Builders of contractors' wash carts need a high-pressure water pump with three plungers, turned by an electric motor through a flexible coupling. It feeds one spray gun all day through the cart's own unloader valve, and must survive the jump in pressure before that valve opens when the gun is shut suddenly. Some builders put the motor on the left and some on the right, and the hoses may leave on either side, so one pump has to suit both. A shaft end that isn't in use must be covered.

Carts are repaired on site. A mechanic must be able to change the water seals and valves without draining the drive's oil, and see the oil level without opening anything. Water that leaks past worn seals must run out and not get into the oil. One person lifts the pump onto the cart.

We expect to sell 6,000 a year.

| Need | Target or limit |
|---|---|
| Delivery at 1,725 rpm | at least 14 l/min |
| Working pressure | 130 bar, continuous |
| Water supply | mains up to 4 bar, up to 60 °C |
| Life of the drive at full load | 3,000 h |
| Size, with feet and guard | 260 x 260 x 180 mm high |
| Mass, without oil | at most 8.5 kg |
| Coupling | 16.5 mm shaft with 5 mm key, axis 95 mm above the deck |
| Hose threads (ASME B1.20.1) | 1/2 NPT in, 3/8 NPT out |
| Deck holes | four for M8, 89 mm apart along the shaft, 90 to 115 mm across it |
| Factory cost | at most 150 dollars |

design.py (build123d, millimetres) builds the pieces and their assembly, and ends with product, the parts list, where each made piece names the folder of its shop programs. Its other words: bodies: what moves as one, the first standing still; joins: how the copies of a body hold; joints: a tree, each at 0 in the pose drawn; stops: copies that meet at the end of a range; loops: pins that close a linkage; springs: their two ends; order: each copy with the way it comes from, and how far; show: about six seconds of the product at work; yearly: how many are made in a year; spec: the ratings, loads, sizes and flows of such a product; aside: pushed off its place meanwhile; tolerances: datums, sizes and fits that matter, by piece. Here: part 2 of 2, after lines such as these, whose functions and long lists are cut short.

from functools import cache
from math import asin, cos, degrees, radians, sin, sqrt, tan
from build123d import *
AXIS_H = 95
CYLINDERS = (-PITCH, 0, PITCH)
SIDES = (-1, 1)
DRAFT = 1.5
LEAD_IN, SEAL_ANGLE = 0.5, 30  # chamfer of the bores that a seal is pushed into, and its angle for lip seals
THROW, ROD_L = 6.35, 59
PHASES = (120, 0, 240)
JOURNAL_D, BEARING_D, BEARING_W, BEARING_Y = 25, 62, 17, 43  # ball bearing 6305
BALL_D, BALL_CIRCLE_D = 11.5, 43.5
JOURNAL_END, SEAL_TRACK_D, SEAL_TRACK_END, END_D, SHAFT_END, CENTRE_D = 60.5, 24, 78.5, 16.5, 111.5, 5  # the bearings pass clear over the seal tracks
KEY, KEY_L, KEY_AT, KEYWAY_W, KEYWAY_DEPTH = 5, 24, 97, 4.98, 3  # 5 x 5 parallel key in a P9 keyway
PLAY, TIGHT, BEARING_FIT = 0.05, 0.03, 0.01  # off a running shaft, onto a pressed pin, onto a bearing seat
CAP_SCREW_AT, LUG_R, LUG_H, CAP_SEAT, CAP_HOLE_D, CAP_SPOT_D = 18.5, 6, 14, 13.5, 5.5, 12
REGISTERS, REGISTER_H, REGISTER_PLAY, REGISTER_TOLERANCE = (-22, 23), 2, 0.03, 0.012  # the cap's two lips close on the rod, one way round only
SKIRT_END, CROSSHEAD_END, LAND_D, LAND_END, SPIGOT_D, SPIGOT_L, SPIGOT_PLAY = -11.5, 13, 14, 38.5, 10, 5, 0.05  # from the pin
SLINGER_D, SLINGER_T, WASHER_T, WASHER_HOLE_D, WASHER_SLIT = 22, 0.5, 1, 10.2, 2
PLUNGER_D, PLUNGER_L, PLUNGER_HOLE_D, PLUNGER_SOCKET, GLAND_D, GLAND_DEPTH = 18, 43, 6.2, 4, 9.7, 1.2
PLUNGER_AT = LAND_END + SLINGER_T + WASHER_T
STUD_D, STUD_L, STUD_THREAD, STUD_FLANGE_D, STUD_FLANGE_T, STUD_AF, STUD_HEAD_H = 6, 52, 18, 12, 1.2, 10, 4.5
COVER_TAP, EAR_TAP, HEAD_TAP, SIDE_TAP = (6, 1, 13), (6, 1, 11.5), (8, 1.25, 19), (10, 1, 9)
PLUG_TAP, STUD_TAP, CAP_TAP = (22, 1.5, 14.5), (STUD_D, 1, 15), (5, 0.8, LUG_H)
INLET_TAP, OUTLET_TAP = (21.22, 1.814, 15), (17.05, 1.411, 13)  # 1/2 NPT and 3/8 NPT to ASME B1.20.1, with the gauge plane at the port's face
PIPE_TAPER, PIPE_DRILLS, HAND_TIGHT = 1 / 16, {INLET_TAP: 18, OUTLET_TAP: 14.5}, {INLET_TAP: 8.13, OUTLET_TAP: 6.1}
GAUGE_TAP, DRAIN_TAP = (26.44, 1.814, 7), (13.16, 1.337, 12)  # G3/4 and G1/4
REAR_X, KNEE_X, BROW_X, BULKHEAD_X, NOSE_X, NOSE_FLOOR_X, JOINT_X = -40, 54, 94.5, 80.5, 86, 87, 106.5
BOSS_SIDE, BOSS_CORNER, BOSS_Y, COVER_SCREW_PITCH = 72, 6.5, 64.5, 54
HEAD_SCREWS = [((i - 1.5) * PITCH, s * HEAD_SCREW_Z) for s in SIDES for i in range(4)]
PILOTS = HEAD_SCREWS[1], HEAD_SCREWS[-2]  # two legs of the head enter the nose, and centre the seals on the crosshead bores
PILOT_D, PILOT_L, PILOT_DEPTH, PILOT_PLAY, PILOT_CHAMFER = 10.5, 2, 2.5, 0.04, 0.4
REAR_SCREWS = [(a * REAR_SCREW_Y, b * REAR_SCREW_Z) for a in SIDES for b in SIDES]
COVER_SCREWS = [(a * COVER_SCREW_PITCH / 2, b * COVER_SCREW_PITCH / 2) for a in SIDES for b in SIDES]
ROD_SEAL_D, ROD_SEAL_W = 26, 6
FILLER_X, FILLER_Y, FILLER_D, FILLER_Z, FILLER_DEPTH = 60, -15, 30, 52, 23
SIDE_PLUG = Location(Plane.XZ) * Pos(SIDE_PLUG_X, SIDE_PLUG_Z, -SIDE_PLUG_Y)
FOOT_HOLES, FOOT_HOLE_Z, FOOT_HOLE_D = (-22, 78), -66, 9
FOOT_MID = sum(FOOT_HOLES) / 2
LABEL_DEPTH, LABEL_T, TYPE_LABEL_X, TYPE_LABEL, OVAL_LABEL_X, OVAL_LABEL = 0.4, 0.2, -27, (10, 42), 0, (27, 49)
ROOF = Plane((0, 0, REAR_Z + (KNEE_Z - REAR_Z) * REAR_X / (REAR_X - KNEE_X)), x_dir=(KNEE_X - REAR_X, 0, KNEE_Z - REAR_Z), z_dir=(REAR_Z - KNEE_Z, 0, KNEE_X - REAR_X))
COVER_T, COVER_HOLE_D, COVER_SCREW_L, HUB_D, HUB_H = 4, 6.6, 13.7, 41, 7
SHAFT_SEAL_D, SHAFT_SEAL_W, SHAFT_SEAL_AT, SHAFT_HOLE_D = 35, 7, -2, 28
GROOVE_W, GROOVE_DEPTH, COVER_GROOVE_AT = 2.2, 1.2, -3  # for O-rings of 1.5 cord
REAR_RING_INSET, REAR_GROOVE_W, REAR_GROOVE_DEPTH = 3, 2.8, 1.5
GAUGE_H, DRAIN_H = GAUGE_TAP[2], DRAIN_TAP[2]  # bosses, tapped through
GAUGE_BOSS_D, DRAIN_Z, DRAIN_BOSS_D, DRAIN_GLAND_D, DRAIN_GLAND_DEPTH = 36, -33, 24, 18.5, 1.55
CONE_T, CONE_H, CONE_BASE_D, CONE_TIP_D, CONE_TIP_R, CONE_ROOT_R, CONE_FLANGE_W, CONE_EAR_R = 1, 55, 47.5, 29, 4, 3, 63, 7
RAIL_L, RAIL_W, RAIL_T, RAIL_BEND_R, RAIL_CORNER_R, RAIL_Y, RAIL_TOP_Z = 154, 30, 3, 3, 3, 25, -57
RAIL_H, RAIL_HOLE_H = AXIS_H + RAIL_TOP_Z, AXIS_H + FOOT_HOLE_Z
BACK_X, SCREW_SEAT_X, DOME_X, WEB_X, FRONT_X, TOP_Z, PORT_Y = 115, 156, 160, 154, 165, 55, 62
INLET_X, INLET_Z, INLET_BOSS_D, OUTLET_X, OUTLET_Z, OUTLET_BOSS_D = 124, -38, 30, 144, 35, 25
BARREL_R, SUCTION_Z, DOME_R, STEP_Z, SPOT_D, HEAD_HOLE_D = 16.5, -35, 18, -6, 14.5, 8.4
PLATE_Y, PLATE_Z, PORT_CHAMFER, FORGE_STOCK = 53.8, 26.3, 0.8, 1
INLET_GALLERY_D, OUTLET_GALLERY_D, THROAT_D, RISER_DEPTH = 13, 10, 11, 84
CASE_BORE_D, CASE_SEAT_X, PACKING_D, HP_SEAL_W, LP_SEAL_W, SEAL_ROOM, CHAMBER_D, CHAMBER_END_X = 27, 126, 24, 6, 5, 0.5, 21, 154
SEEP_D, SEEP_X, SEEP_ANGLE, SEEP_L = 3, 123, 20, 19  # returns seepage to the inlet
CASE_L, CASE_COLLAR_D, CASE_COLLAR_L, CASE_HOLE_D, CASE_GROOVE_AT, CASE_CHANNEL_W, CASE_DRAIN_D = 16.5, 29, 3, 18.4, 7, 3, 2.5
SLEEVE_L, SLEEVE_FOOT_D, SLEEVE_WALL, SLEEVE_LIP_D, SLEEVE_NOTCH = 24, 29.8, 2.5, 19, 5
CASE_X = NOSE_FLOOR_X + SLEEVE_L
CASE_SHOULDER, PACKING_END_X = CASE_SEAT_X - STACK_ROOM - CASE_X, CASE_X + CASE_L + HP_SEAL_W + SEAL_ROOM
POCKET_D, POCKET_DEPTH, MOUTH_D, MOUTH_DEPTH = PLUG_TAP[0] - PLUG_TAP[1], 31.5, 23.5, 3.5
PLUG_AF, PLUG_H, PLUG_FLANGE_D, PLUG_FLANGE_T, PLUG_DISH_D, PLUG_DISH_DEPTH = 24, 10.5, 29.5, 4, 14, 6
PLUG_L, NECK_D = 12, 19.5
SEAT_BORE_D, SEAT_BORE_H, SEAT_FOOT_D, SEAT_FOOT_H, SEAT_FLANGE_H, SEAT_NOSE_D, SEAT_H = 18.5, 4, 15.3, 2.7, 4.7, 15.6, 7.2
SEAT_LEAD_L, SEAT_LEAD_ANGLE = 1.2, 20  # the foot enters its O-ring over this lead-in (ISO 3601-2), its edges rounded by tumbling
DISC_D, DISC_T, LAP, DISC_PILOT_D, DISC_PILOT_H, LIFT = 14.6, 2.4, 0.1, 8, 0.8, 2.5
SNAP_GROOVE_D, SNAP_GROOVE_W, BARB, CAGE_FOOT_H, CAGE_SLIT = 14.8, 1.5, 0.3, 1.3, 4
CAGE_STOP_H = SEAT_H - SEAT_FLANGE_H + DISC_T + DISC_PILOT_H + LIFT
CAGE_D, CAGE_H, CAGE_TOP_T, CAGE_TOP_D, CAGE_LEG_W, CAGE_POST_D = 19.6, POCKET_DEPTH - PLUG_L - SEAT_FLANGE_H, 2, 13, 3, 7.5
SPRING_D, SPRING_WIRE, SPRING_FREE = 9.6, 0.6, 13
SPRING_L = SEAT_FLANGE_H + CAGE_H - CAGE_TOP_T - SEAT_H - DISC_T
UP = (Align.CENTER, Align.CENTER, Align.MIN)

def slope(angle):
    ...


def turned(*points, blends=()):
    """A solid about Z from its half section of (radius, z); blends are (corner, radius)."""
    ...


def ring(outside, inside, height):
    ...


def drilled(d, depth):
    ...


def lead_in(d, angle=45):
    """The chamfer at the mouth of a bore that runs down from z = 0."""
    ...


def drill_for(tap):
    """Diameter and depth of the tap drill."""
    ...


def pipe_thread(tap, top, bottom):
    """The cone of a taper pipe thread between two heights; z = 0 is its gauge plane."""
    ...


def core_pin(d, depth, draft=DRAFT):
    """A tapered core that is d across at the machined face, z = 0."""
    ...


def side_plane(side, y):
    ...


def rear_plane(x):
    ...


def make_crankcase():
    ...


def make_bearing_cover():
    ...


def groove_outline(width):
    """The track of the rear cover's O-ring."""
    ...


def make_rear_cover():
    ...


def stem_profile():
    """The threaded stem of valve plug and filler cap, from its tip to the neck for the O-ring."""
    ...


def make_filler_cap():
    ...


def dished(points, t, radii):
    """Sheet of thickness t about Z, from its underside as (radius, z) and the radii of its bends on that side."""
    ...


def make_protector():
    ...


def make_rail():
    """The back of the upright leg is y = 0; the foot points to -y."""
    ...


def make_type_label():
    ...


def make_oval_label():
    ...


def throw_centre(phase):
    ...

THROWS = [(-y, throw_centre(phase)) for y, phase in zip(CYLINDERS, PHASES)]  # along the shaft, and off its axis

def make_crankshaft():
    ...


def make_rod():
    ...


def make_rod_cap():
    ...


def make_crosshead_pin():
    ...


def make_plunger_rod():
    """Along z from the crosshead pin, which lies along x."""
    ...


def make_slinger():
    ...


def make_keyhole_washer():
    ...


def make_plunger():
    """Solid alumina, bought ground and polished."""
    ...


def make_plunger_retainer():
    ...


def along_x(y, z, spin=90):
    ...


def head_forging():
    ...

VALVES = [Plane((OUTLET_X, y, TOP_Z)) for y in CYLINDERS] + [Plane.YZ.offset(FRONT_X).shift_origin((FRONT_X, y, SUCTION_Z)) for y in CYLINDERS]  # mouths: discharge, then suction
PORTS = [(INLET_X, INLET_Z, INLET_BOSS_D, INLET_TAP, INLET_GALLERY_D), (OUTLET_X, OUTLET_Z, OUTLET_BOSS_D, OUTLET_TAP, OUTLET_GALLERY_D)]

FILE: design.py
SEEP_WAY = Vector(sin(radians(SEEP_ANGLE)), 0, -cos(radians(SEEP_ANGLE)))

def make_head():
    with BuildPart() as head:
        add(head_forging())
        for face in (rear_plane(JOINT_X), Plane.YZ.offset(FRONT_X), Plane.XY.offset(TOP_Z), side_plane(-1, PORT_Y), side_plane(1, PORT_Y)):
            split(bisect_by=face, keep=Keep.BOTTOM)
        with Locations(*[along_x(y, z) * Pos(0, 0, JOINT_X) for y, z in PILOTS]):
            r = (PILOT_D - PILOT_PLAY) / 2
            add(turned((0, 0), (r, 0), (r, PILOT_CHAMFER - PILOT_L), (r - PILOT_CHAMFER, -PILOT_L), (0, -PILOT_L)))
        with Locations(*[along_x(y, z) * Pos(0, 0, SCREW_SEAT_X) for y, z in HEAD_SCREWS]):
            Cylinder(SPOT_D / 2, 12, align=UP, mode=Mode.SUBTRACT)
            Cylinder(HEAD_HOLE_D / 2, 2 * (SCREW_SEAT_X - JOINT_X + PILOT_DEPTH), mode=Mode.SUBTRACT)
        with Locations(*[along_x(y, 0) for y in CYLINDERS]):  # seal case, packing and chamber
            steps = [(CASE_BORE_D, BACK_X - 1), (CASE_BORE_D, CASE_SEAT_X), (PACKING_D, CASE_SEAT_X), (PACKING_D, PACKING_END_X), (CHAMBER_D, PACKING_END_X), (CHAMBER_D, CHAMBER_END_X)]
            add(turned((0, BACK_X - 1), *[(d / 2, x) for d, x in steps], (0, CHAMBER_END_X)), mode=Mode.SUBTRACT)
        for d, x in ((CASE_BORE_D, BACK_X), (PACKING_D, CASE_SEAT_X)):
            with Locations(*[rear_plane(x) * Pos(y, 0) for y in CYLINDERS]):
                add(lead_in(d), mode=Mode.SUBTRACT)
        with Locations(*VALVES):
            steps = [(MOUTH_D, 0), (MOUTH_D, MOUTH_DEPTH), (PLUG_TAP[0], MOUTH_DEPTH), (PLUG_TAP[0], PLUG_TAP[2]), (POCKET_D, PLUG_TAP[2]),
                     (POCKET_D, POCKET_DEPTH - SEAT_BORE_H), (SEAT_BORE_D, POCKET_DEPTH - SEAT_BORE_H), (SEAT_BORE_D, POCKET_DEPTH)]
            add(turned((0, 0), *[(d / 2, -depth) for d, depth in steps], (0, -POCKET_DEPTH)), mode=Mode.SUBTRACT)
            add([lead_in(MOUTH_D), Pos(0, 0, SEAT_BORE_H - POCKET_DEPTH) * lead_in(SEAT_BORE_D)], mode=Mode.SUBTRACT)
        for mouths, depth in ((VALVES[:3], RISER_DEPTH), (VALVES[3:], FRONT_X - INLET_X)):
            with Locations(*mouths):
                add(drilled(THROAT_D, depth), mode=Mode.SUBTRACT)
        for x, z, boss, tap, gallery in PORTS:
            with Locations(Plane.XZ * Pos(x, z)):
                Cylinder(gallery / 2, 2 * PORT_Y, mode=Mode.SUBTRACT)
            with Locations(*[Plane((x, s * PORT_Y, z), z_dir=(0, s, 0)) for s in SIDES]):
                mouth, rim = tap[0] / 2 + PORT_CHAMFER, boss / 2 - PORT_CHAMFER
                add([drilled(*drill_for(tap)), pipe_thread(tap, 0, -tap[2]), turned((0, 0), (mouth, 0), (mouth - 3, -3), (0, -3)), turned((rim, 0), (rim + 2, -2), (rim + 2, 0))], mode=Mode.SUBTRACT)
        with Locations(*[Plane(Vector(SEEP_X, y, -CASE_BORE_D / 2) - SEEP_WAY * 2, z_dir=-SEEP_WAY) for y in CYLINDERS]):
            add(drilled(SEEP_D, SEEP_L + 2), mode=Mode.SUBTRACT)
    return head.part


def case_profile():
    """The nose that backs the high-pressure seal in its bore, the seat and the collar."""
    r, nose = (CASE_BORE_D - PLAY) / 2, (PACKING_D - PLAY) / 2
    return [(nose, CASE_L), (nose, CASE_SHOULDER), (r - 0.3, CASE_SHOULDER), (r, CASE_SHOULDER - 0.3), (r, CASE_COLLAR_L), (CASE_COLLAR_D / 2, CASE_COLLAR_L)]


def make_seal_case():
    groove, channel = CASE_BORE_D / 2 - GROOVE_DEPTH, SEEP_X - CASE_X
    with BuildPart() as case:
        add(turned(*case_profile(), (CASE_COLLAR_D / 2, 0), (CASE_HOLE_D / 2, 0), (CASE_HOLE_D / 2, CASE_L)))
        Cylinder(PACKING_D / 2, LP_SEAL_W + SEAL_ROOM, align=UP, mode=Mode.SUBTRACT)
        add(lead_in(PACKING_D, SEAL_ANGLE), rotation=(180, 0, 0), mode=Mode.SUBTRACT)
        for z, width in ((CASE_GROOVE_AT, GROOVE_W), (channel - CASE_CHANNEL_W / 2, CASE_CHANNEL_W)):
            with Locations((0, 0, z)):
                add(ring(CASE_COLLAR_D, 2 * groove, width), mode=Mode.SUBTRACT)
        with Locations((0, 0, channel)):
            Cylinder(CASE_DRAIN_D / 2, CASE_COLLAR_D, rotation=(90, 0, 0), mode=Mode.SUBTRACT)
    return case.part


def sleeve_core():
    inside = CASE_COLLAR_D / 2 - SLEEVE_WALL
    return [(SLEEVE_FOOT_D / 2 - SLEEVE_WALL, 0), (inside, SLEEVE_L - SLEEVE_WALL), (SLEEVE_LIP_D / 2 + 0.05, SLEEVE_L - SLEEVE_WALL), (SLEEVE_LIP_D / 2, SLEEVE_L)]


def make_seal_retainer():
    """Carries the thrust of the high-pressure seal from the seal case into the crankcase."""
    with BuildPart() as sleeve:
        add(turned(*sleeve_core(), (CASE_COLLAR_D / 2, SLEEVE_L), (SLEEVE_FOOT_D / 2, 0)))
        with BuildSketch(*[Plane.XZ.rotated((0, 0, turn)) for turn in (0, 120, 240)]):  # however it is turned, one notch drains below the rod
            Trapezoid(SLEEVE_NOTCH, SLEEVE_NOTCH, 83, align=(Align.CENTER, Align.MIN))
        extrude(amount=CASE_COLLAR_D, mode=Mode.SUBTRACT)
    return sleeve.part


# ---------------------------------------------------------------- valves
def seat_profile():
    foot, flange, nose = SEAT_FOOT_D / 2, SEAT_BORE_D / 2 - PLAY, SEAT_NOSE_D / 2
    tip = foot - SEAT_LEAD_L * slope(SEAT_LEAD_ANGLE)
    return [(nose - 0.4, SEAT_H), (nose, SEAT_H - 0.6), (nose, SEAT_FLANGE_H), (flange, SEAT_FLANGE_H), (flange, SEAT_FOOT_H), (foot, SEAT_FOOT_H), (foot, SEAT_LEAD_L), (tip, 0)]


def make_valve_seat():
    with BuildPart() as seat:
        add(turned(*seat_profile(), (THROAT_D / 2, 0), (THROAT_D / 2, SEAT_H)))
        with Locations((0, 0, SEAT_FLANGE_H)):  # groove that the cage snaps into
            add(ring(SEAT_BORE_D, SNAP_GROOVE_D, SNAP_GROOVE_W), mode=Mode.SUBTRACT)
    return seat.part


def disc_dish(rim):
    """As pressed, before its sealing face is lapped."""
    sheet = DISC_T + LAP
    return Pos(0, 0, -LAP) * dished([(0, DISC_PILOT_H), (DISC_PILOT_D / 2 - 2.5, DISC_PILOT_H), (DISC_PILOT_D / 2 - 0.6, 0), (rim, 0)], sheet, [1.5, 1.5 + sheet])


def make_valve_disc():
    with BuildPart() as disc:
        add(disc_dish(DISC_D / 2))
        split(bisect_by=Plane.XY)
    return disc.part


def cage_legs():
    with BuildPart() as legs:
        with BuildSketch():
            Rectangle(CAGE_D + 2, CAGE_LEG_W)
            Rectangle(CAGE_LEG_W, CAGE_D + 2)
        extrude(amount=CAGE_H, taper=1)
    return legs.part


def cage_core():
    """The inside of the cage: the barbs' lead-in, disc guide, spring seat and the post that stops the lift."""
    clear, barb, under, post = SEAT_NOSE_D / 2 + 0.1, SEAT_NOSE_D / 2 - BARB, CAGE_H - CAGE_TOP_T, CAGE_POST_D / 2
    guide = (DISC_D / 2 + 0.15, CAGE_STOP_H)
    with BuildPart() as core:
        add(turned((0, 0), (clear, 0), (clear, SEAT_H - SEAT_FLANGE_H), guide, (0, CAGE_STOP_H)))
        add(cage_legs(), mode=Mode.INTERSECT)
        add(turned((0, 0), (clear, 0), (barb, 0.7), guide, (CAGE_TOP_D / 2, under), (post, under), (post - 0.2, CAGE_STOP_H), (0, CAGE_STOP_H)))
    return core.part

def make_valve_cage():
    """Each of its four legs springs by itself, on a foot with two barbs whose backs slope at 45 degrees."""
    r, top, clear = CAGE_D / 2, CAGE_TOP_D / 2, SEAT_NOSE_D / 2 + 0.1
    with BuildPart() as cage:
        add(turned((0, 0), (r, 0), (r, CAGE_FOOT_H), (clear, CAGE_FOOT_H), (clear - 1, CAGE_FOOT_H - 1), (0, CAGE_FOOT_H - 1)))
        for turn in (-45, 45):
            Box(2 * CAGE_D, CAGE_SLIT, CAGE_H, rotation=(0, 0, turn), mode=Mode.SUBTRACT)
        add(cage_legs())
        add(turned((0, CAGE_STOP_H), (top, CAGE_STOP_H), (top, CAGE_H), (0, CAGE_H)))
        add(turned((0, 0), (r, 0), (r - 0.2, CAGE_STOP_H), (top + 1.5, CAGE_H), (0, CAGE_H)), mode=Mode.INTERSECT)
        add(cage_core(), mode=Mode.SUBTRACT)
        with Locations((0, 0, CAGE_H)):
            add(core_pin(CAGE_POST_D - 3.6, CAGE_H - CAGE_STOP_H - 1.8), mode=Mode.SUBTRACT)
    return cage.part


def make_valve_spring():
    return ring(SPRING_D, SPRING_D - 2 * SPRING_WIRE, SPRING_L)


def plug_head():
    """The forged hexagon of a valve plug, with its dish."""
    with BuildPart() as top:
        with BuildSketch(Plane.XY.offset(PLUG_FLANGE_T)) as hexagon:
            RegularPolygon(PLUG_AF / 2, 6, major_radius=False)
            fillet(hexagon.vertices(), 1.5)
        extrude(amount=PLUG_H - PLUG_FLANGE_T, taper=DRAFT)
        r, floor = PLUG_DISH_D / 2, PLUG_H - PLUG_DISH_DEPTH
        add(turned((0, floor), (r - 0.8, floor), (r, PLUG_H), (0, PLUG_H), blends=[(1, 4.5)]), mode=Mode.SUBTRACT)
        fillet(top.edges().group_by(Axis.Z)[-1], 0.8)
    return top.part


def make_valve_plug():
    with BuildPart() as plug:
        add(turned((0, -PLUG_L), *stem_profile(), (PLUG_FLANGE_D / 2, 0), (PLUG_FLANGE_D / 2, PLUG_FLANGE_T), (0, PLUG_FLANGE_T)))
        add(plug_head())
    return plug.part


# ---------------------------------------------------------------- bought parts
def hexagon(af, height, bottom=True):
    """A chamfered hexagon on z = 0."""
    r, c = af / 2, af * 0.06
    with BuildPart() as part:
        with BuildSketch():
            RegularPolygon(r, 6, major_radius=False)
        extrude(amount=height)
        add(turned((0, 0), (r if bottom else 1.17 * r, 0), (1.17 * r, c), (1.17 * r, height - c), (r, height), (0, height)), mode=Mode.INTERSECT)
    return part.part


def shank(d, length):
    return turned((0, 0), (d / 2, 0), (d / 2, 0.6 - length), (d / 2 - 0.6, -length), (0, -length))


def make_socket_screw(d, length, head_d, head_h, key):
    with BuildPart() as screw:
        add(shank(d, length))
        add(turned((0, 0), (head_d / 2, 0), (head_d / 2, 0.9 * head_h), (head_d / 2 - 0.1 * head_h, head_h), (0, head_h)))
        with BuildSketch(Plane.XY.offset(head_h)):
            RegularPolygon(key / 2, 6, major_radius=False)
        extrude(amount=-0.55 * min(d, length), mode=Mode.SUBTRACT)
    return screw.part


def make_hex_bolt(d, length, af, head_h, collar_d=0, collar_h=0):
    with BuildPart() as bolt:
        add(shank(d, length))
        if collar_h:
            Cylinder(collar_d / 2, collar_h, align=UP)
        with Locations((0, 0, collar_h)):
            add(hexagon(af, head_h, not collar_h))
    return bolt.part


def make_pipe_plug(tap, length, af, head_h):
    """Drawn hand-tight; taped and wrenched, it goes in up to three turns more"""
    top = length - HAND_TIGHT[tap]
    with BuildPart() as plug:
        add(pipe_thread(tap, top, -HAND_TIGHT[tap]))
        with Locations((0, 0, top)):
            add(hexagon(af, head_h))
    return plug.part


def make_relief_valve():
    """Drawn shut, as a solid that stands 60 out of its port; the hose tail points along x."""
    with BuildPart() as valve:
        add(make_pipe_plug(OUTLET_TAP, 11, 22, 12))
        add(turned((0, 16), (10.5, 16), (10.5, 59), (9.5, 60), (0, 60)))
        with Locations((0, 0, 28)):
            Cylinder(5, 32, rotation=(0, 90, 0), align=UP)
    return valve.part


def make_cover_screw():
    """M6 x 16 with a cross recess, and a captive flat and spring washer."""
    with BuildPart() as screw:
        add(make_hex_bolt(6, COVER_SCREW_L, 10, 4.3, 10.8, 2.3))
        Cylinder(6.25, 1, align=UP)
        with BuildSketch(Plane.XZ):
            Polygon((-3.3, 6.6), (-1, 3.2), (1, 3.2), (3.3, 6.6), align=None)
        slot = extrude(amount=0.6, both=True, mode=Mode.SUBTRACT)
        add(slot, rotation=(0, 0, 90), mode=Mode.SUBTRACT)
        add(turned((0, 3.4), (1.8, 6.6), (0, 6.6)), mode=Mode.SUBTRACT)
    return screw.part


def make_nut():
    with BuildPart() as nut:
        add(hexagon(13, 6.8))
        add(turned((0, 6.8), (6.1, 6.8), (5.2, 9.2), (0, 9.2)))
        Hole(4)
    return nut.part


def make_o_ring(bore, cord):
    with BuildPart() as o:
        Torus((bore + cord) / 2, cord / 2)
    return o.part


def make_rear_o_ring():
    with BuildPart() as o:
        with BuildSketch():
            add(groove_outline(2))
        extrude(amount=1, both=True)
        fillet(o.edges().filter_by(lambda e: abs(e.center().Z) > 0.9), 0.95)
    return o.part


def make_oil_seal(shaft, bore, width):
    """Its open side faces -z."""
    r, o = shaft / 2, bore / 2
    return turned((o, 0), (o, width), (r + 0.3, width), (r + 0.3, 2.5), (r - 0.2, 1.5), (r + 0.5, 0.5), (r + 1.8, 0.5), (r + 1.8, width - 1.5), (o - 1.2, width - 1.5), (o - 1.2, 0))


def make_u_seal(width):
    """Its lips face +z."""
    r, o = PLUNGER_D / 2, PACKING_D / 2
    return turned((r, 0), (o, 0), (o + 0.2, width - 0.5), (o - 0.8, width), ((r + o) / 2, width / 2), (r + 0.8, width), (r - 0.2, width - 0.5))


def make_outer_ring():
    o, shoulder, r = BEARING_D / 2, 26.5, 18.4
    with BuildPart() as outer:
        add(turned((r, 0.5), (shoulder, 0.5), (shoulder, 0), (o - 1, 0), (o, 1), (o, BEARING_W - 1), (o - 1, BEARING_W), (shoulder, BEARING_W), (shoulder, BEARING_W - 0.5), (r, BEARING_W - 0.5)))
        with Locations((0, 0, BEARING_W / 2)):  # the balls
            Torus(BALL_CIRCLE_D / 2, BALL_D / 2)
    return outer.part


def make_inner_ring():
    r, o = JOURNAL_D / 2, 18.3
    with BuildPart() as inner:
        add(turned((r + 1, 0), (o, 0), (o, BEARING_W), (r + 1, BEARING_W), (r, BEARING_W - 1), (r, 1)))
        with Locations((0, 0, BEARING_W / 2)):  # the raceway
            Torus(BALL_CIRCLE_D / 2, (BALL_D + PLAY) / 2, mode=Mode.SUBTRACT)
    return inner.part


def make_key():
    with BuildPart() as key:
        with BuildSketch():
            SlotOverall(KEY_L, KEY)
        extrude(amount=KEY)
    return key.part


def make_sight_glass():
    r = GAUGE_TAP[0] / 2
    with BuildPart() as glass:
        add(turned((0, -6), (r, -6), (r, 0), (16.5, 0), (16.5, 2), (11, 2), (11, 9), (0, 9), blends=[(6, 3)]))
        with Locations((0, 0, 2)):
            add(hexagon(27, 4, False))
        add(turned((0, -6), (r - 3, -6), (r - 3, 1), (9, 1), (9, 6.5), (0, 6.5)), mode=Mode.SUBTRACT)
    return glass.part


def male(tap, length):
    return [{"male": True, "d": tap[0], "pitch": tap[1], "from": [0, 0, 0], "to": [0, 0, -length]}]


def taper_male(tap):
    """The hand-tight length of a pipe plug's thread, by its mean diameter"""
    return male((round(tap[0] - HAND_TIGHT[tap] * PIPE_TAPER / 2, 2), tap[1]), HAND_TIGHT[tap])


# ---------------------------------------------------------------- places
PUMP = Pos(0, 0, AXIS_H)
SHAFT = PUMP * Location(Plane.XZ)
CRANKPINS = [throw_centre(phase) for phase in PHASES]
LEANS = [-degrees(asin(z / ROD_L)) for x, z in CRANKPINS]
WRISTS = [x + sqrt(ROD_L**2 - z**2) for x, z in CRANKPINS]
RODS = [SHAFT * Pos(*centre, z) * Rot(0, 0, lean) for (z, centre), lean in zip(THROWS, LEANS)]
CAP_SCREWS = [rod * Location(rear_plane(-CAP_SEAT)) * Pos(s * CAP_SCREW_AT, 0) for rod in RODS for s in SIDES]
BORES = [PUMP * along_x(y, 0, 0) for y in CYLINDERS]
CROSSHEADS = [bore * Pos(0, 0, x) for bore, x in zip(BORES, WRISTS)]
BOSSES = [PUMP * Location(side_plane(s, BOSS_Y)) for s in SIDES]
REAR = PUMP * Location(rear_plane(REAR_X))
MOUTHS = [PUMP * Location(mouth) for mouth in VALVES]
POCKETS = [mouth * Pos(0, 0, -POCKET_DEPTH) for mouth in MOUTHS]
FILLER = PUMP * Pos(FILLER_X, FILLER_Y, FILLER_Z)
FAR_PORTS = [PUMP * Location(Plane((x, PORT_Y, z), x_dir=(0, 0, -1), z_dir=(0, 1, 0))) for x, z in ((INLET_X, INLET_Z), (OUTLET_X, OUTLET_Z))]  # x points down


def lifted(places, z, turn=0):
    return [place * Pos(0, 0, z) * Rot(0, 0, turn) for place in places]


if __name__ == "__main__":
    rail, cover, cover_screw = make_rail(), make_bearing_cover(), make_cover_screw()
    rod, rod_cap, pin, plunger_rod = make_rod(), make_rod_cap(), make_crosshead_pin(), make_plunger_rod()
    slinger, washer, plunger, stud = make_slinger(), make_keyhole_washer(), make_plunger(), make_plunger_retainer()
    sleeve, case, plug = make_seal_retainer(), make_seal_case(), make_valve_plug()
    seat, disc, spring, cage = make_valve_seat(), make_valve_disc(), make_valve_spring(), make_valve_cage()
    assembly = Compound(children=[
        PUMP * make_crankcase(),  # Crankcase-1
        PUMP * make_head(),  # Head-1
        *[PUMP * along_x(y, z) * Pos(0, 0, SCREW_SEAT_X) * make_socket_screw(8, 65, 13, 8, 6) for y, z in HEAD_SCREWS],  # Head screw
        *[Pos(FOOT_MID, s * RAIL_Y) * Rot(0, 0, 90 + 90 * s) * rail for s in SIDES],  # Rail
        *[Plane.XZ * Pos(x, RAIL_HOLE_H, RAIL_Y + RAIL_T) * Rot(0, 0, 30) * make_hex_bolt(8, 70, 13, 5.3) for x in FOOT_HOLES],  # Rail bolt
        *[side_plane(1, RAIL_Y + RAIL_T) * Pos(x, -RAIL_HOLE_H) * ring(16, 8.4, 1.6) for x in FOOT_HOLES],  # Rail washer
        *[side_plane(1, RAIL_Y + RAIL_T + 1.6) * Pos(x, -RAIL_HOLE_H) * make_nut() for x in FOOT_HOLES],  # Rail nut
        *[boss * cover for boss in BOSSES],  # Bearing cover
        *[at * make_o_ring(59, 1.5) for at in lifted(BOSSES, COVER_GROOVE_AT + GROOVE_W / 2)],  # Cover O-ring
        *[at * make_oil_seal(SEAL_TRACK_D, SHAFT_SEAL_D, SHAFT_SEAL_W) for at in lifted(BOSSES, SHAFT_SEAL_AT)],  # Shaft seal
        *[at * make_outer_ring() for at in lifted(BOSSES, BEARING_Y - BOSS_Y)],  # Bearing outer ring
        *[at * make_inner_ring() for at in lifted(BOSSES, BEARING_Y - BOSS_Y)],  # Bearing inner ring
        BOSSES[0] * Pos(0, 0, COVER_T) * Rot(0, 0, -45) * make_protector(),  # Shaft protector-1
        *[boss * Pos(u, v, COVER_T + CONE_T * (boss is BOSSES[0] and u * v < 0)) * cover_screw for boss in BOSSES for u, v in COVER_SCREWS],  # Cover screw
        REAR * make_rear_cover(),  # Rear cover-1
        *[REAR * Pos(u, v, COVER_T) * cover_screw for u, v in REAR_SCREWS],  # Cover screw
        REAR * Pos(0, 0, REAR_GROOVE_DEPTH / 2) * make_rear_o_ring(),  # Rear O-ring-1
        REAR * Pos(0, 0, GAUGE_H + 1.25) * make_sight_glass(),  # Sight glass-1
        REAR * Pos(0, 0, GAUGE_H - 0.125) * ring(32, 26.5, 1.5),  # Sight glass gasket-1
        REAR * Pos(0, DRAIN_Z, DRAIN_H) * make_hex_bolt(DRAIN_TAP[0], 12, 17, 5, 21, 2),  # Drain plug-1
        REAR * Pos(0, DRAIN_Z, DRAIN_H - DRAIN_GLAND_DEPTH / 2) * make_o_ring(13, 2),  # Drain O-ring-1
        FILLER * Rot(0, 0, 40) * make_filler_cap(),  # Filler cap-1
        FILLER * Pos(0, 0, -MOUTH_DEPTH / 2) * make_o_ring(19, 2.5),  # Filler O-ring-1
        PUMP * SIDE_PLUG * Pos(0, 0, 1) * make_socket_screw(SIDE_TAP[0], 8, 14, 3, 5),  # Side plug-1
        PUMP * SIDE_PLUG * ring(14, 10.2, 1),  # Side plug washer-1
        PUMP * Pos(0, 0, -LABEL_DEPTH) * Location(ROOF) * Pos(TYPE_LABEL_X, 0) * make_type_label(),  # Type label-1
        PUMP * Pos(0, 0, -LABEL_DEPTH) * Location(ROOF) * Pos(OVAL_LABEL_X, 0) * make_oval_label(),  # Oval label-1
        SHAFT * make_crankshaft(),  # Crankshaft-1
        PUMP * Pos(0, KEY_AT, END_D / 2 - KEYWAY_DEPTH) * Rot(0, 0, 90) * make_key(),  # Key-1
        *[at * rod for at in RODS],  # Connecting rod
        *[at * rod_cap for at in lifted(RODS, 0, 180)],  # Rod cap
        *[at * ring(10, 5.3, 1) for at in CAP_SCREWS],  # Rod washer
        *[at * make_socket_screw(5, 25, 8.5, 5, 4) for at in lifted(CAP_SCREWS, 1)],  # Rod screw
        *[at * Rot(0, 90, 0) * pin for at in CROSSHEADS],  # Crosshead pin
        *[at * plunger_rod for at in CROSSHEADS],  # Plunger rod
        *[at * slinger for at in lifted(CROSSHEADS, LAND_END)],  # Slinger
        *[at * washer for at in lifted(CROSSHEADS, LAND_END + SLINGER_T)],  # Keyhole washer
        *[at * plunger for at in lifted(CROSSHEADS, PLUNGER_AT)],  # Plunger
        *[at * make_o_ring(6, 1.5) for at in lifted(CROSSHEADS, PLUNGER_AT + PLUNGER_L - GLAND_DEPTH / 2)],  # Plunger O-ring
        *[at * stud for at in lifted(CROSSHEADS, PLUNGER_AT + PLUNGER_L)],  # Plunger retainer
        *[at * make_oil_seal(LAND_D, ROD_SEAL_D, ROD_SEAL_W) for at in lifted(BORES, NOSE_FLOOR_X - ROD_SEAL_W)],  # Rod seal
        *[at * sleeve for at in lifted(BORES, NOSE_FLOOR_X)],  # Seal retainer
        *[at * case for at in lifted(BORES, CASE_X)],  # Seal case
        *[at * make_o_ring(24, 1.5) for at in lifted(BORES, CASE_X + CASE_GROOVE_AT + GROOVE_W / 2)],  # Case O-ring
        *[at * make_u_seal(LP_SEAL_W) for at in lifted(BORES, CASE_X)],  # Low-pressure seal
        *[at * make_u_seal(HP_SEAL_W) for at in lifted(BORES, CASE_X + CASE_L)],  # High-pressure seal
        *[at * seat for at in POCKETS],  # Valve seat
        *[at * make_o_ring(15, 2) for at in lifted(POCKETS, SEAT_FOOT_H / 2)],  # Seat O-ring
        *[at * disc for at in lifted(POCKETS, SEAT_H)],  # Valve disc
        *[at * spring for at in lifted(POCKETS, SEAT_H + DISC_T)],  # Valve spring
        *[at * cage for at in lifted(POCKETS, SEAT_FLANGE_H, 45)],  # Valve cage
        *[at * make_o_ring(19, 2.5) for at in lifted(MOUTHS, -MOUTH_DEPTH / 2)],  # Plug O-ring
        *[at * Rot(0, 0, turn) * plug for at, turn in zip(MOUTHS, (30, 45, 15, 30, 30, 30))],  # Valve plug
        FAR_PORTS[0] * make_pipe_plug(INLET_TAP, 15, 24, 6),  # Inlet plug-1
        FAR_PORTS[1] * make_relief_valve(),  # Relief valve-1
    ])


# ---------------------------------------------------------------- product
def copies(name, numbers):
    return [f"{name}-{n}" for n in numbers]


def each(n, *names):
    return [f"{name}-{n}" for name in names]


def put(names, way, travel):
    return {"put": names, "from": list(way), "travel": travel}


def outward(place):
    return tuple(Plane(place).z_dir)


def made(folder, material, finish, **more):
    return {"folder": folder, "material": material, "finish": finish, **more}


def nitrile(name):
    return {"bought": name, "material": "rubber NBR", "finish": "black rubber"}


def female(tap, place):
    a, b = place.position, (place * Pos(0, 0, -tap[2])).position
    return {"male": False, "d": tap[0], "pitch": tap[1], "from": list(a), "to": list(b)}


def register(x, *flanks):
    """The flanks that set a cap on its rod."""
    return {"features": [{"at": [x, y, 0], "place": REGISTER_TOLERANCE} for y in flanks]}


def stroke(step):
    """One sixth of a turn: each advancing plunger lifts its discharge disc, each withdrawing one its suction disc."""
    move = {"crank": 60 * step}
    for n, phase in zip(THREE, PHASES):
        advancing = (phase + 60 * step - 30) % 360 > 180
        move[f"valve {n}"], move[f"valve {n + 3}"] = LIFT * advancing, LIFT * (not advancing)
    return {"move": move, "seconds": 0.5, "steady": True}


THREE, SIX = (1, 2, 3), range(1, 7)
X, Y, Z, BACK, NEAR = (1, 0, 0), (0, 1, 0), (0, 0, 1), (-1, 0, 0), (0, -1, 0)
PAINT = "#7f8184 paint"
STEM_THREAD = [{"male": True, "d": PLUG_TAP[0], "pitch": PLUG_TAP[1], "from": [0, 0, -MOUTH_DEPTH], "to": [0, 0, -PLUG_L]}]
BEARING = {"bought": "ball bearing 6305, 25 x 62 x 17", "material": "bearing steel 100Cr6", "finish": "steel"}

product = {
    "name": "Triplex plunger pump",
    "yearly": 6000,
    "pieces": {
        "Crankcase": made("crankcase", "aluminium A380", PAINT, threads=[female(PLUG_TAP, Pos(FILLER_X, FILLER_Y, FILLER_Z))]),
        "Bearing cover": made("bearing_cover", "aluminium A380", PAINT),

        "Rear cover": made("rear_cover", "aluminium A380", PAINT),
        "Filler cap": made("filler_cap", "PA6", "#6e7073 plastic", threads=STEM_THREAD),
        "Shaft protector": made("protector", "steel DC01", "chrome"),

        "Rail": made("rail", "mild steel S235", "zinc steel"),
        "Type label": made("type_label", "PET", "#e4e4e4 plastic"),
        "Oval label": made("oval_label", "PET", "#c4c5c7 plastic"),
        "Crankshaft": made("crankshaft", "alloy steel 42CrMo4", "blackened steel"),
        "Connecting rod": made("rod", "aluminium A380", "aluminium"),
        "Rod cap": made("rod_cap", "aluminium A380", "aluminium"),
        "Crosshead pin": made("crosshead_pin", "case-hardening steel 16MnCr5", "steel"),
        "Plunger rod": made("plunger_rod", "brass C360", "nickel", threads=[female(STUD_TAP, Pos(0, 0, LAND_END + SPIGOT_L))]),
        "Slinger": made("slinger", "stainless steel 304", "stainless steel"),
        "Keyhole washer": made("keyhole_washer", "stainless steel 304", "stainless steel"),
        "Plunger retainer": made("plunger_retainer", "stainless steel 316", "stainless steel", threads=[{"male": True, "d": STUD_D, "pitch": 1, "from": [0, 0, STUD_THREAD - STUD_L], "to": [0, 0, -STUD_L]}]),
        "Head": made("head", "brass CW617N", "nickel", threads=[female(PLUG_TAP, Location(mouth)) for mouth in VALVES]),
        "Seal case": made("seal_case", "brass C360", "nickel"),
        "Seal retainer": made("seal_retainer", "PPS-GF40", "#3a3a3c plastic"),
        "Valve seat": made("valve_seat", "stainless steel 304", "stainless steel"),
        "Valve disc": made("valve_disc", "stainless steel 304", "stainless steel"),
        "Valve spring": made("valve_spring", "stainless steel 304", "stainless steel"),
        "Valve cage": made("valve_cage", "acetal (POM)", "white plastic"),
        "Valve plug": made("valve_plug", "brass CW617N", "nickel", threads=STEM_THREAD),
        "Head screw": {"bought": "ISO4762 M8x65", "finish": "chrome"},
        "Rod screw": {"bought": "ISO4762 M5x25"},
        "Rod washer": {"bought": "ISO7089 M5"},
        "Rail bolt": {"bought": "ISO4017 M8x70", "finish": "zinc steel"},
        "Rail washer": {"bought": "ISO7089 M8", "finish": "zinc steel"},
        "Rail nut": {"bought": "ISO7040 M8", "finish": "zinc steel"},
        "Cover screw": {"bought": "cross-recessed hexagon screw M6 x 16 with captive washers", "material": "steel", "finish": "chrome", "threads": male(COVER_TAP, COVER_SCREW_L)},
        "Side plug": {"bought": "socket screw plug DIN 908 M10 x 1", "material": "steel", "finish": "chrome", "threads": male(SIDE_TAP, 8)},
        "Side plug washer": {"bought": "sealing washer DIN 7603 A 10 x 14 x 1", "material": "aluminium", "finish": "aluminium"},
        "Drain plug": {"bought": "flanged hexagon drain plug G1/4 x 12", "material": "steel", "finish": "chrome", "threads": male(DRAIN_TAP, 12)},
        "Sight glass": {"bought": "domed oil sight glass G3/4 with hexagon", "material": "PA6", "finish": "clear", "threads": male(GAUGE_TAP, 6)},  # a transparent polyamide
        "Inlet plug": {"bought": "hexagon pipe plug 1/2 NPT", "material": "brass", "finish": "nickel", "threads": taper_male(INLET_TAP)},
        "Relief valve": {"bought": "relief valve 3/8 NPT, set to 140 bar, for 17 l/min, with hose tail", "material": "brass", "finish": "nickel", "threads": taper_male(OUTLET_TAP)},
        "Plunger": {"bought": "solid ceramic pump plunger 18 x 43, ground and polished", "material": "alumina ceramic", "finish": "#f2efe6 plastic", "grams": 36},
        "Key": {"bought": "round-ended parallel key 5 x 5 x 24", "material": "steel", "finish": "steel"},
        "Bearing outer ring": {**BEARING, "grams": 155},  # balls and cage are drawn as part of this ring
        "Bearing inner ring": {**BEARING, "grams": 75},
        "Shaft seal": nitrile("shaft oil seal 24 x 35 x 7 NBR"),
        "Rod seal": nitrile("rod oil seal 14 x 26 x 6 NBR"),
        "Low-pressure seal": nitrile("U-cup seal 18 x 24 x 5 NBR"),
        "High-pressure seal": nitrile("fabric-backed U-cup seal 18 x 24 x 6 NBR"),
        "Sight glass gasket": nitrile("flat gasket 26.5 x 32 x 1.5 NBR"),
        "Rear O-ring": nitrile("O-ring, NBR, 102 mm bore and 2 mm cord"),  # round as sold, drawn as it lies in its groove
        "Cover O-ring": nitrile("ORING 59x1.5"),
        "Drain O-ring": nitrile("ORING 13x2"),
        "Filler O-ring": nitrile("ORING 19x2.5"),
        "Plunger O-ring": nitrile("ORING 6x1.5"),
        "Case O-ring": nitrile("ORING 24x1.5"),
        "Seat O-ring": nitrile("ORING 15x2"),
        "Plug O-ring": nitrile("ORING 19x2.5"),
    },
    "bodies": {
        "frame": ["Crankcase-1"],
        "crank": ["Crankshaft-1", "Key-1", *copies("Bearing inner ring", (1, 2))],
        **{f"rod {n}": [*each(n, "Connecting rod", "Rod cap"), *each(2 * n - 1, "Rod screw", "Rod washer"), *each(2 * n, "Rod screw", "Rod washer")] for n in THREE},
        **{f"plunger {n}": each(n, "Plunger rod", "Crosshead pin", "Slinger", "Keyhole washer", "Plunger", "Plunger O-ring", "Plunger retainer") for n in THREE},
        **{f"disc {n}": each(n, "Valve disc") for n in SIX},
    },
    "joins": [
        ["Key-1", "Crankshaft-1", "press"],
        *[[label, "Crankcase-1", "glue"] for label in ("Type label-1", "Oval label-1")],  # self-adhesive
        *[[*each(n, "Plunger retainer", "Plunger rod"), "glue"] for n in THREE],  # threadlocker
        *[[f"Rod screw-{n}", f"Connecting rod-{(n + 1) // 2}", "glue"] for n in SIX],  # threadlocker
        *[[f"Bearing inner ring-{n}", "Crankshaft-1", "press"] for n in (1, 2)],
        *[[*each(n, "Shaft seal", "Bearing cover"), "press"] for n in (1, 2)],  # oil seals are sold oversize, and drawn as fitted
        *[[f"Rod seal-{n}", "Crankcase-1", "press"] for n in THREE],
        *[[*each(n, "Crosshead pin", "Plunger rod"), "press"] for n in THREE],
        *[[*each(n, "Valve cage", "Valve seat"), "snap"] for n in SIX],
    ],
    "joints": [
        {"name": "crank", "type": "hinge", "on": "frame", "moves": "crank", "at": [0, 0, AXIS_H], "axis": NEAR},
        *[{"name": f"big end {n}", "type": "hinge", "on": "crank", "moves": f"rod {n}", "at": at.position, "axis": NEAR} for n, at in zip(THREE, RODS)],
        *[{"name": f"stroke {n}", "type": "slide", "on": "frame", "moves": f"plunger {n}", "at": at.position, "axis": X, "range": [ROD_L - THROW - x, ROD_L + THROW - x]} for n, at, x in zip(THREE, CROSSHEADS, WRISTS)],
        *[{"name": f"valve {n}", "type": "slide", "on": "frame", "moves": f"disc {n}", "at": at.position, "axis": outward(at), "range": [0, LIFT]} for n, at in zip(SIX, lifted(POCKETS, SEAT_H))],
    ],
    "loops": [{"between": [f"rod {n}", f"plunger {n}"], "at": at.position, "axis": NEAR} for n, at in zip(THREE, CROSSHEADS)],
    "stops": [{"joint": f"valve {n}", "at": at, "between": each(n, "Valve disc", piece)} for n in SIX for at, piece in ((0, "Valve seat"), (LIFT, "Valve cage"))],
    "springs": [{"copy": f"Valve spring-{n}", "from": [f"disc {n}", at.position], "to": ["frame", (at * Pos(0, 0, SPRING_L)).position]} for n, at in zip(SIX, lifted(POCKETS, SEAT_H + DISC_T))],
    "order": [
        {"put": ["Crankcase-1"]},
        *[step for n in THREE for step in (
            {"group": f"crosshead {n}", "steps": [{"put": each(n, "Plunger rod")}, put(each(n, "Connecting rod"), BACK, 25), put(each(n, "Crosshead pin"), Y, 25)]},
            put([f"@crosshead {n}"], BACK, 160))],
        {"put": ["Crankshaft-1"], "path": [[-7, 0, 0], [0, 190, 0]],
         "aside": {name: [ROD_L + 17.5 - x, 0, 0] for n, x in zip(THREE, WRISTS) for name in each(n, "Connecting rod", "Crosshead pin", "Plunger rod")}},
        *[put(each(n, "Bearing inner ring", "Bearing outer ring"), outward(boss), 75) for n, boss in zip((1, 2), BOSSES)],
        *[put(names, outward(at), 60) for n, at in zip(THREE, CAP_SCREWS[::2]) for names in (each(n, "Rod cap"), copies("Rod washer", (2 * n - 1, 2 * n)), copies("Rod screw", (2 * n - 1, 2 * n)))],
        *[step for n, boss in zip((1, 2), BOSSES) for step in (
            {"group": f"cover {n}", "steps": [{"put": each(n, "Bearing cover")}, put(each(n, "Shaft seal", "Cover O-ring"), -Vector(outward(boss)), 15)]},
            put([f"@cover {n}"], outward(boss), 60))],
        put(["Shaft protector-1"], NEAR, 50),
        put(copies("Cover screw", range(1, 5)), NEAR, 60),
        put(copies("Cover screw", range(5, 9)), Y, 30),
        {"group": "rear cover", "steps": [{"put": ["Rear cover-1"]}, put(["Rear O-ring-1"], X, 10), put(["Sight glass gasket-1", "Drain O-ring-1"], BACK, 10), put(["Sight glass-1", "Drain plug-1"], BACK, 20)]},
        put(["@rear cover"], BACK, 20),
        put(copies("Cover screw", range(9, 13)), BACK, 30),
        *[put(copies(name, THREE), X, 70) for name in ("Rod seal", "Slinger", "Keyhole washer", "Plunger", "Plunger O-ring", "Plunger retainer")],
        *[put(each(n, "Seal retainer"), X, 70) for n in THREE],
        {"group": "head", "steps": [
            {"put": ["Head-1"]},
            put(copies("High-pressure seal", THREE), BACK, 35),
            *[step for n in THREE for step in (
                {"group": f"case {n}", "steps": [{"put": each(n, "Seal case")}, put(each(n, "Case O-ring"), X, 15), put(each(n, "Low-pressure seal"), BACK, 10)]},
                put([f"@case {n}"], BACK, 30))],
            *[step for n, way in zip(SIX, map(outward, MOUTHS)) for step in (
                put(each(n, "Seat O-ring"), way, 45),
                {"group": f"valve set {n}", "steps": [{"put": each(n, "Valve seat")}, *[put(each(n, name), way, 20) for name in ("Valve disc", "Valve spring", "Valve cage")]]},
                put([f"@valve set {n}"], way, 45),
                {"group": f"plug {n}", "steps": [{"put": each(n, "Valve plug")}, put(each(n, "Plug O-ring"), -Vector(way), 15)]},
                put([f"@plug {n}"], way, 25))],
            put(["Inlet plug-1", "Relief valve-1"], Y, 25)]},
        put(["@head"], X, 60),
        put(copies("Head screw", range(1, 9)), X, 90),
        put(["Rail-1"], NEAR, 50), put(["Rail-2"], Y, 50),
        put(copies("Rail bolt", (1, 2)), NEAR, 90), put(copies("Rail washer", (1, 2)), Y, 30), put(copies("Rail nut", (1, 2)), Y, 30),
        put(["Side plug washer-1"], NEAR, 20), put(["Side plug-1"], NEAR, 25),
        put(["Key-1", "Type label-1", "Oval label-1"], Z, 20),
        {"group": "filler", "steps": [{"put": ["Filler cap-1"]}, put(["Filler O-ring-1"], -Vector(Z), 15)]},
        put(["@filler"], Z, 25),
    ],
    "show": [stroke(step) for step in range(1, 13)],
    "tolerances": {
        "Connecting rod": register(REGISTER_H / 2, REGISTERS[0] + REGISTER_PLAY / 2, REGISTERS[1] - REGISTER_PLAY / 2),
        "Rod cap": register(-REGISTER_H / 2, -REGISTERS[0], -REGISTERS[1]),
    },
    "spec": {
        "size": [234, 245, 160], "grams": 7600,  # both with rails, protector and relief valve
        "mates": [["Head-1", "1/2 NPT"], ["Head-1", "3/8 NPT"]],
        "work": [{"drive": "crank", "by": "motor", "out": "stroke 2", "travel": 2 * THROW, "newtons": 3900, "rated": 30400}],
        "loads": [{"in": "Head-1", "bar": 152}, {"joint": "crank", "newton_metres": 26}],
        "flows": [{"of": "water", "bar": 152, "in": [INLET_X, 3 - PORT_Y, AXIS_H + INLET_Z], "out": [OUTLET_X, 3 - PORT_Y, AXIS_H + OUTLET_Z],
                   "open": {f"valve {n}": LIFT for n in SIX}, "shut": {f"valve {n}": 0 for n in SIX}}],  # suction and discharge discs open in turn
    },
}
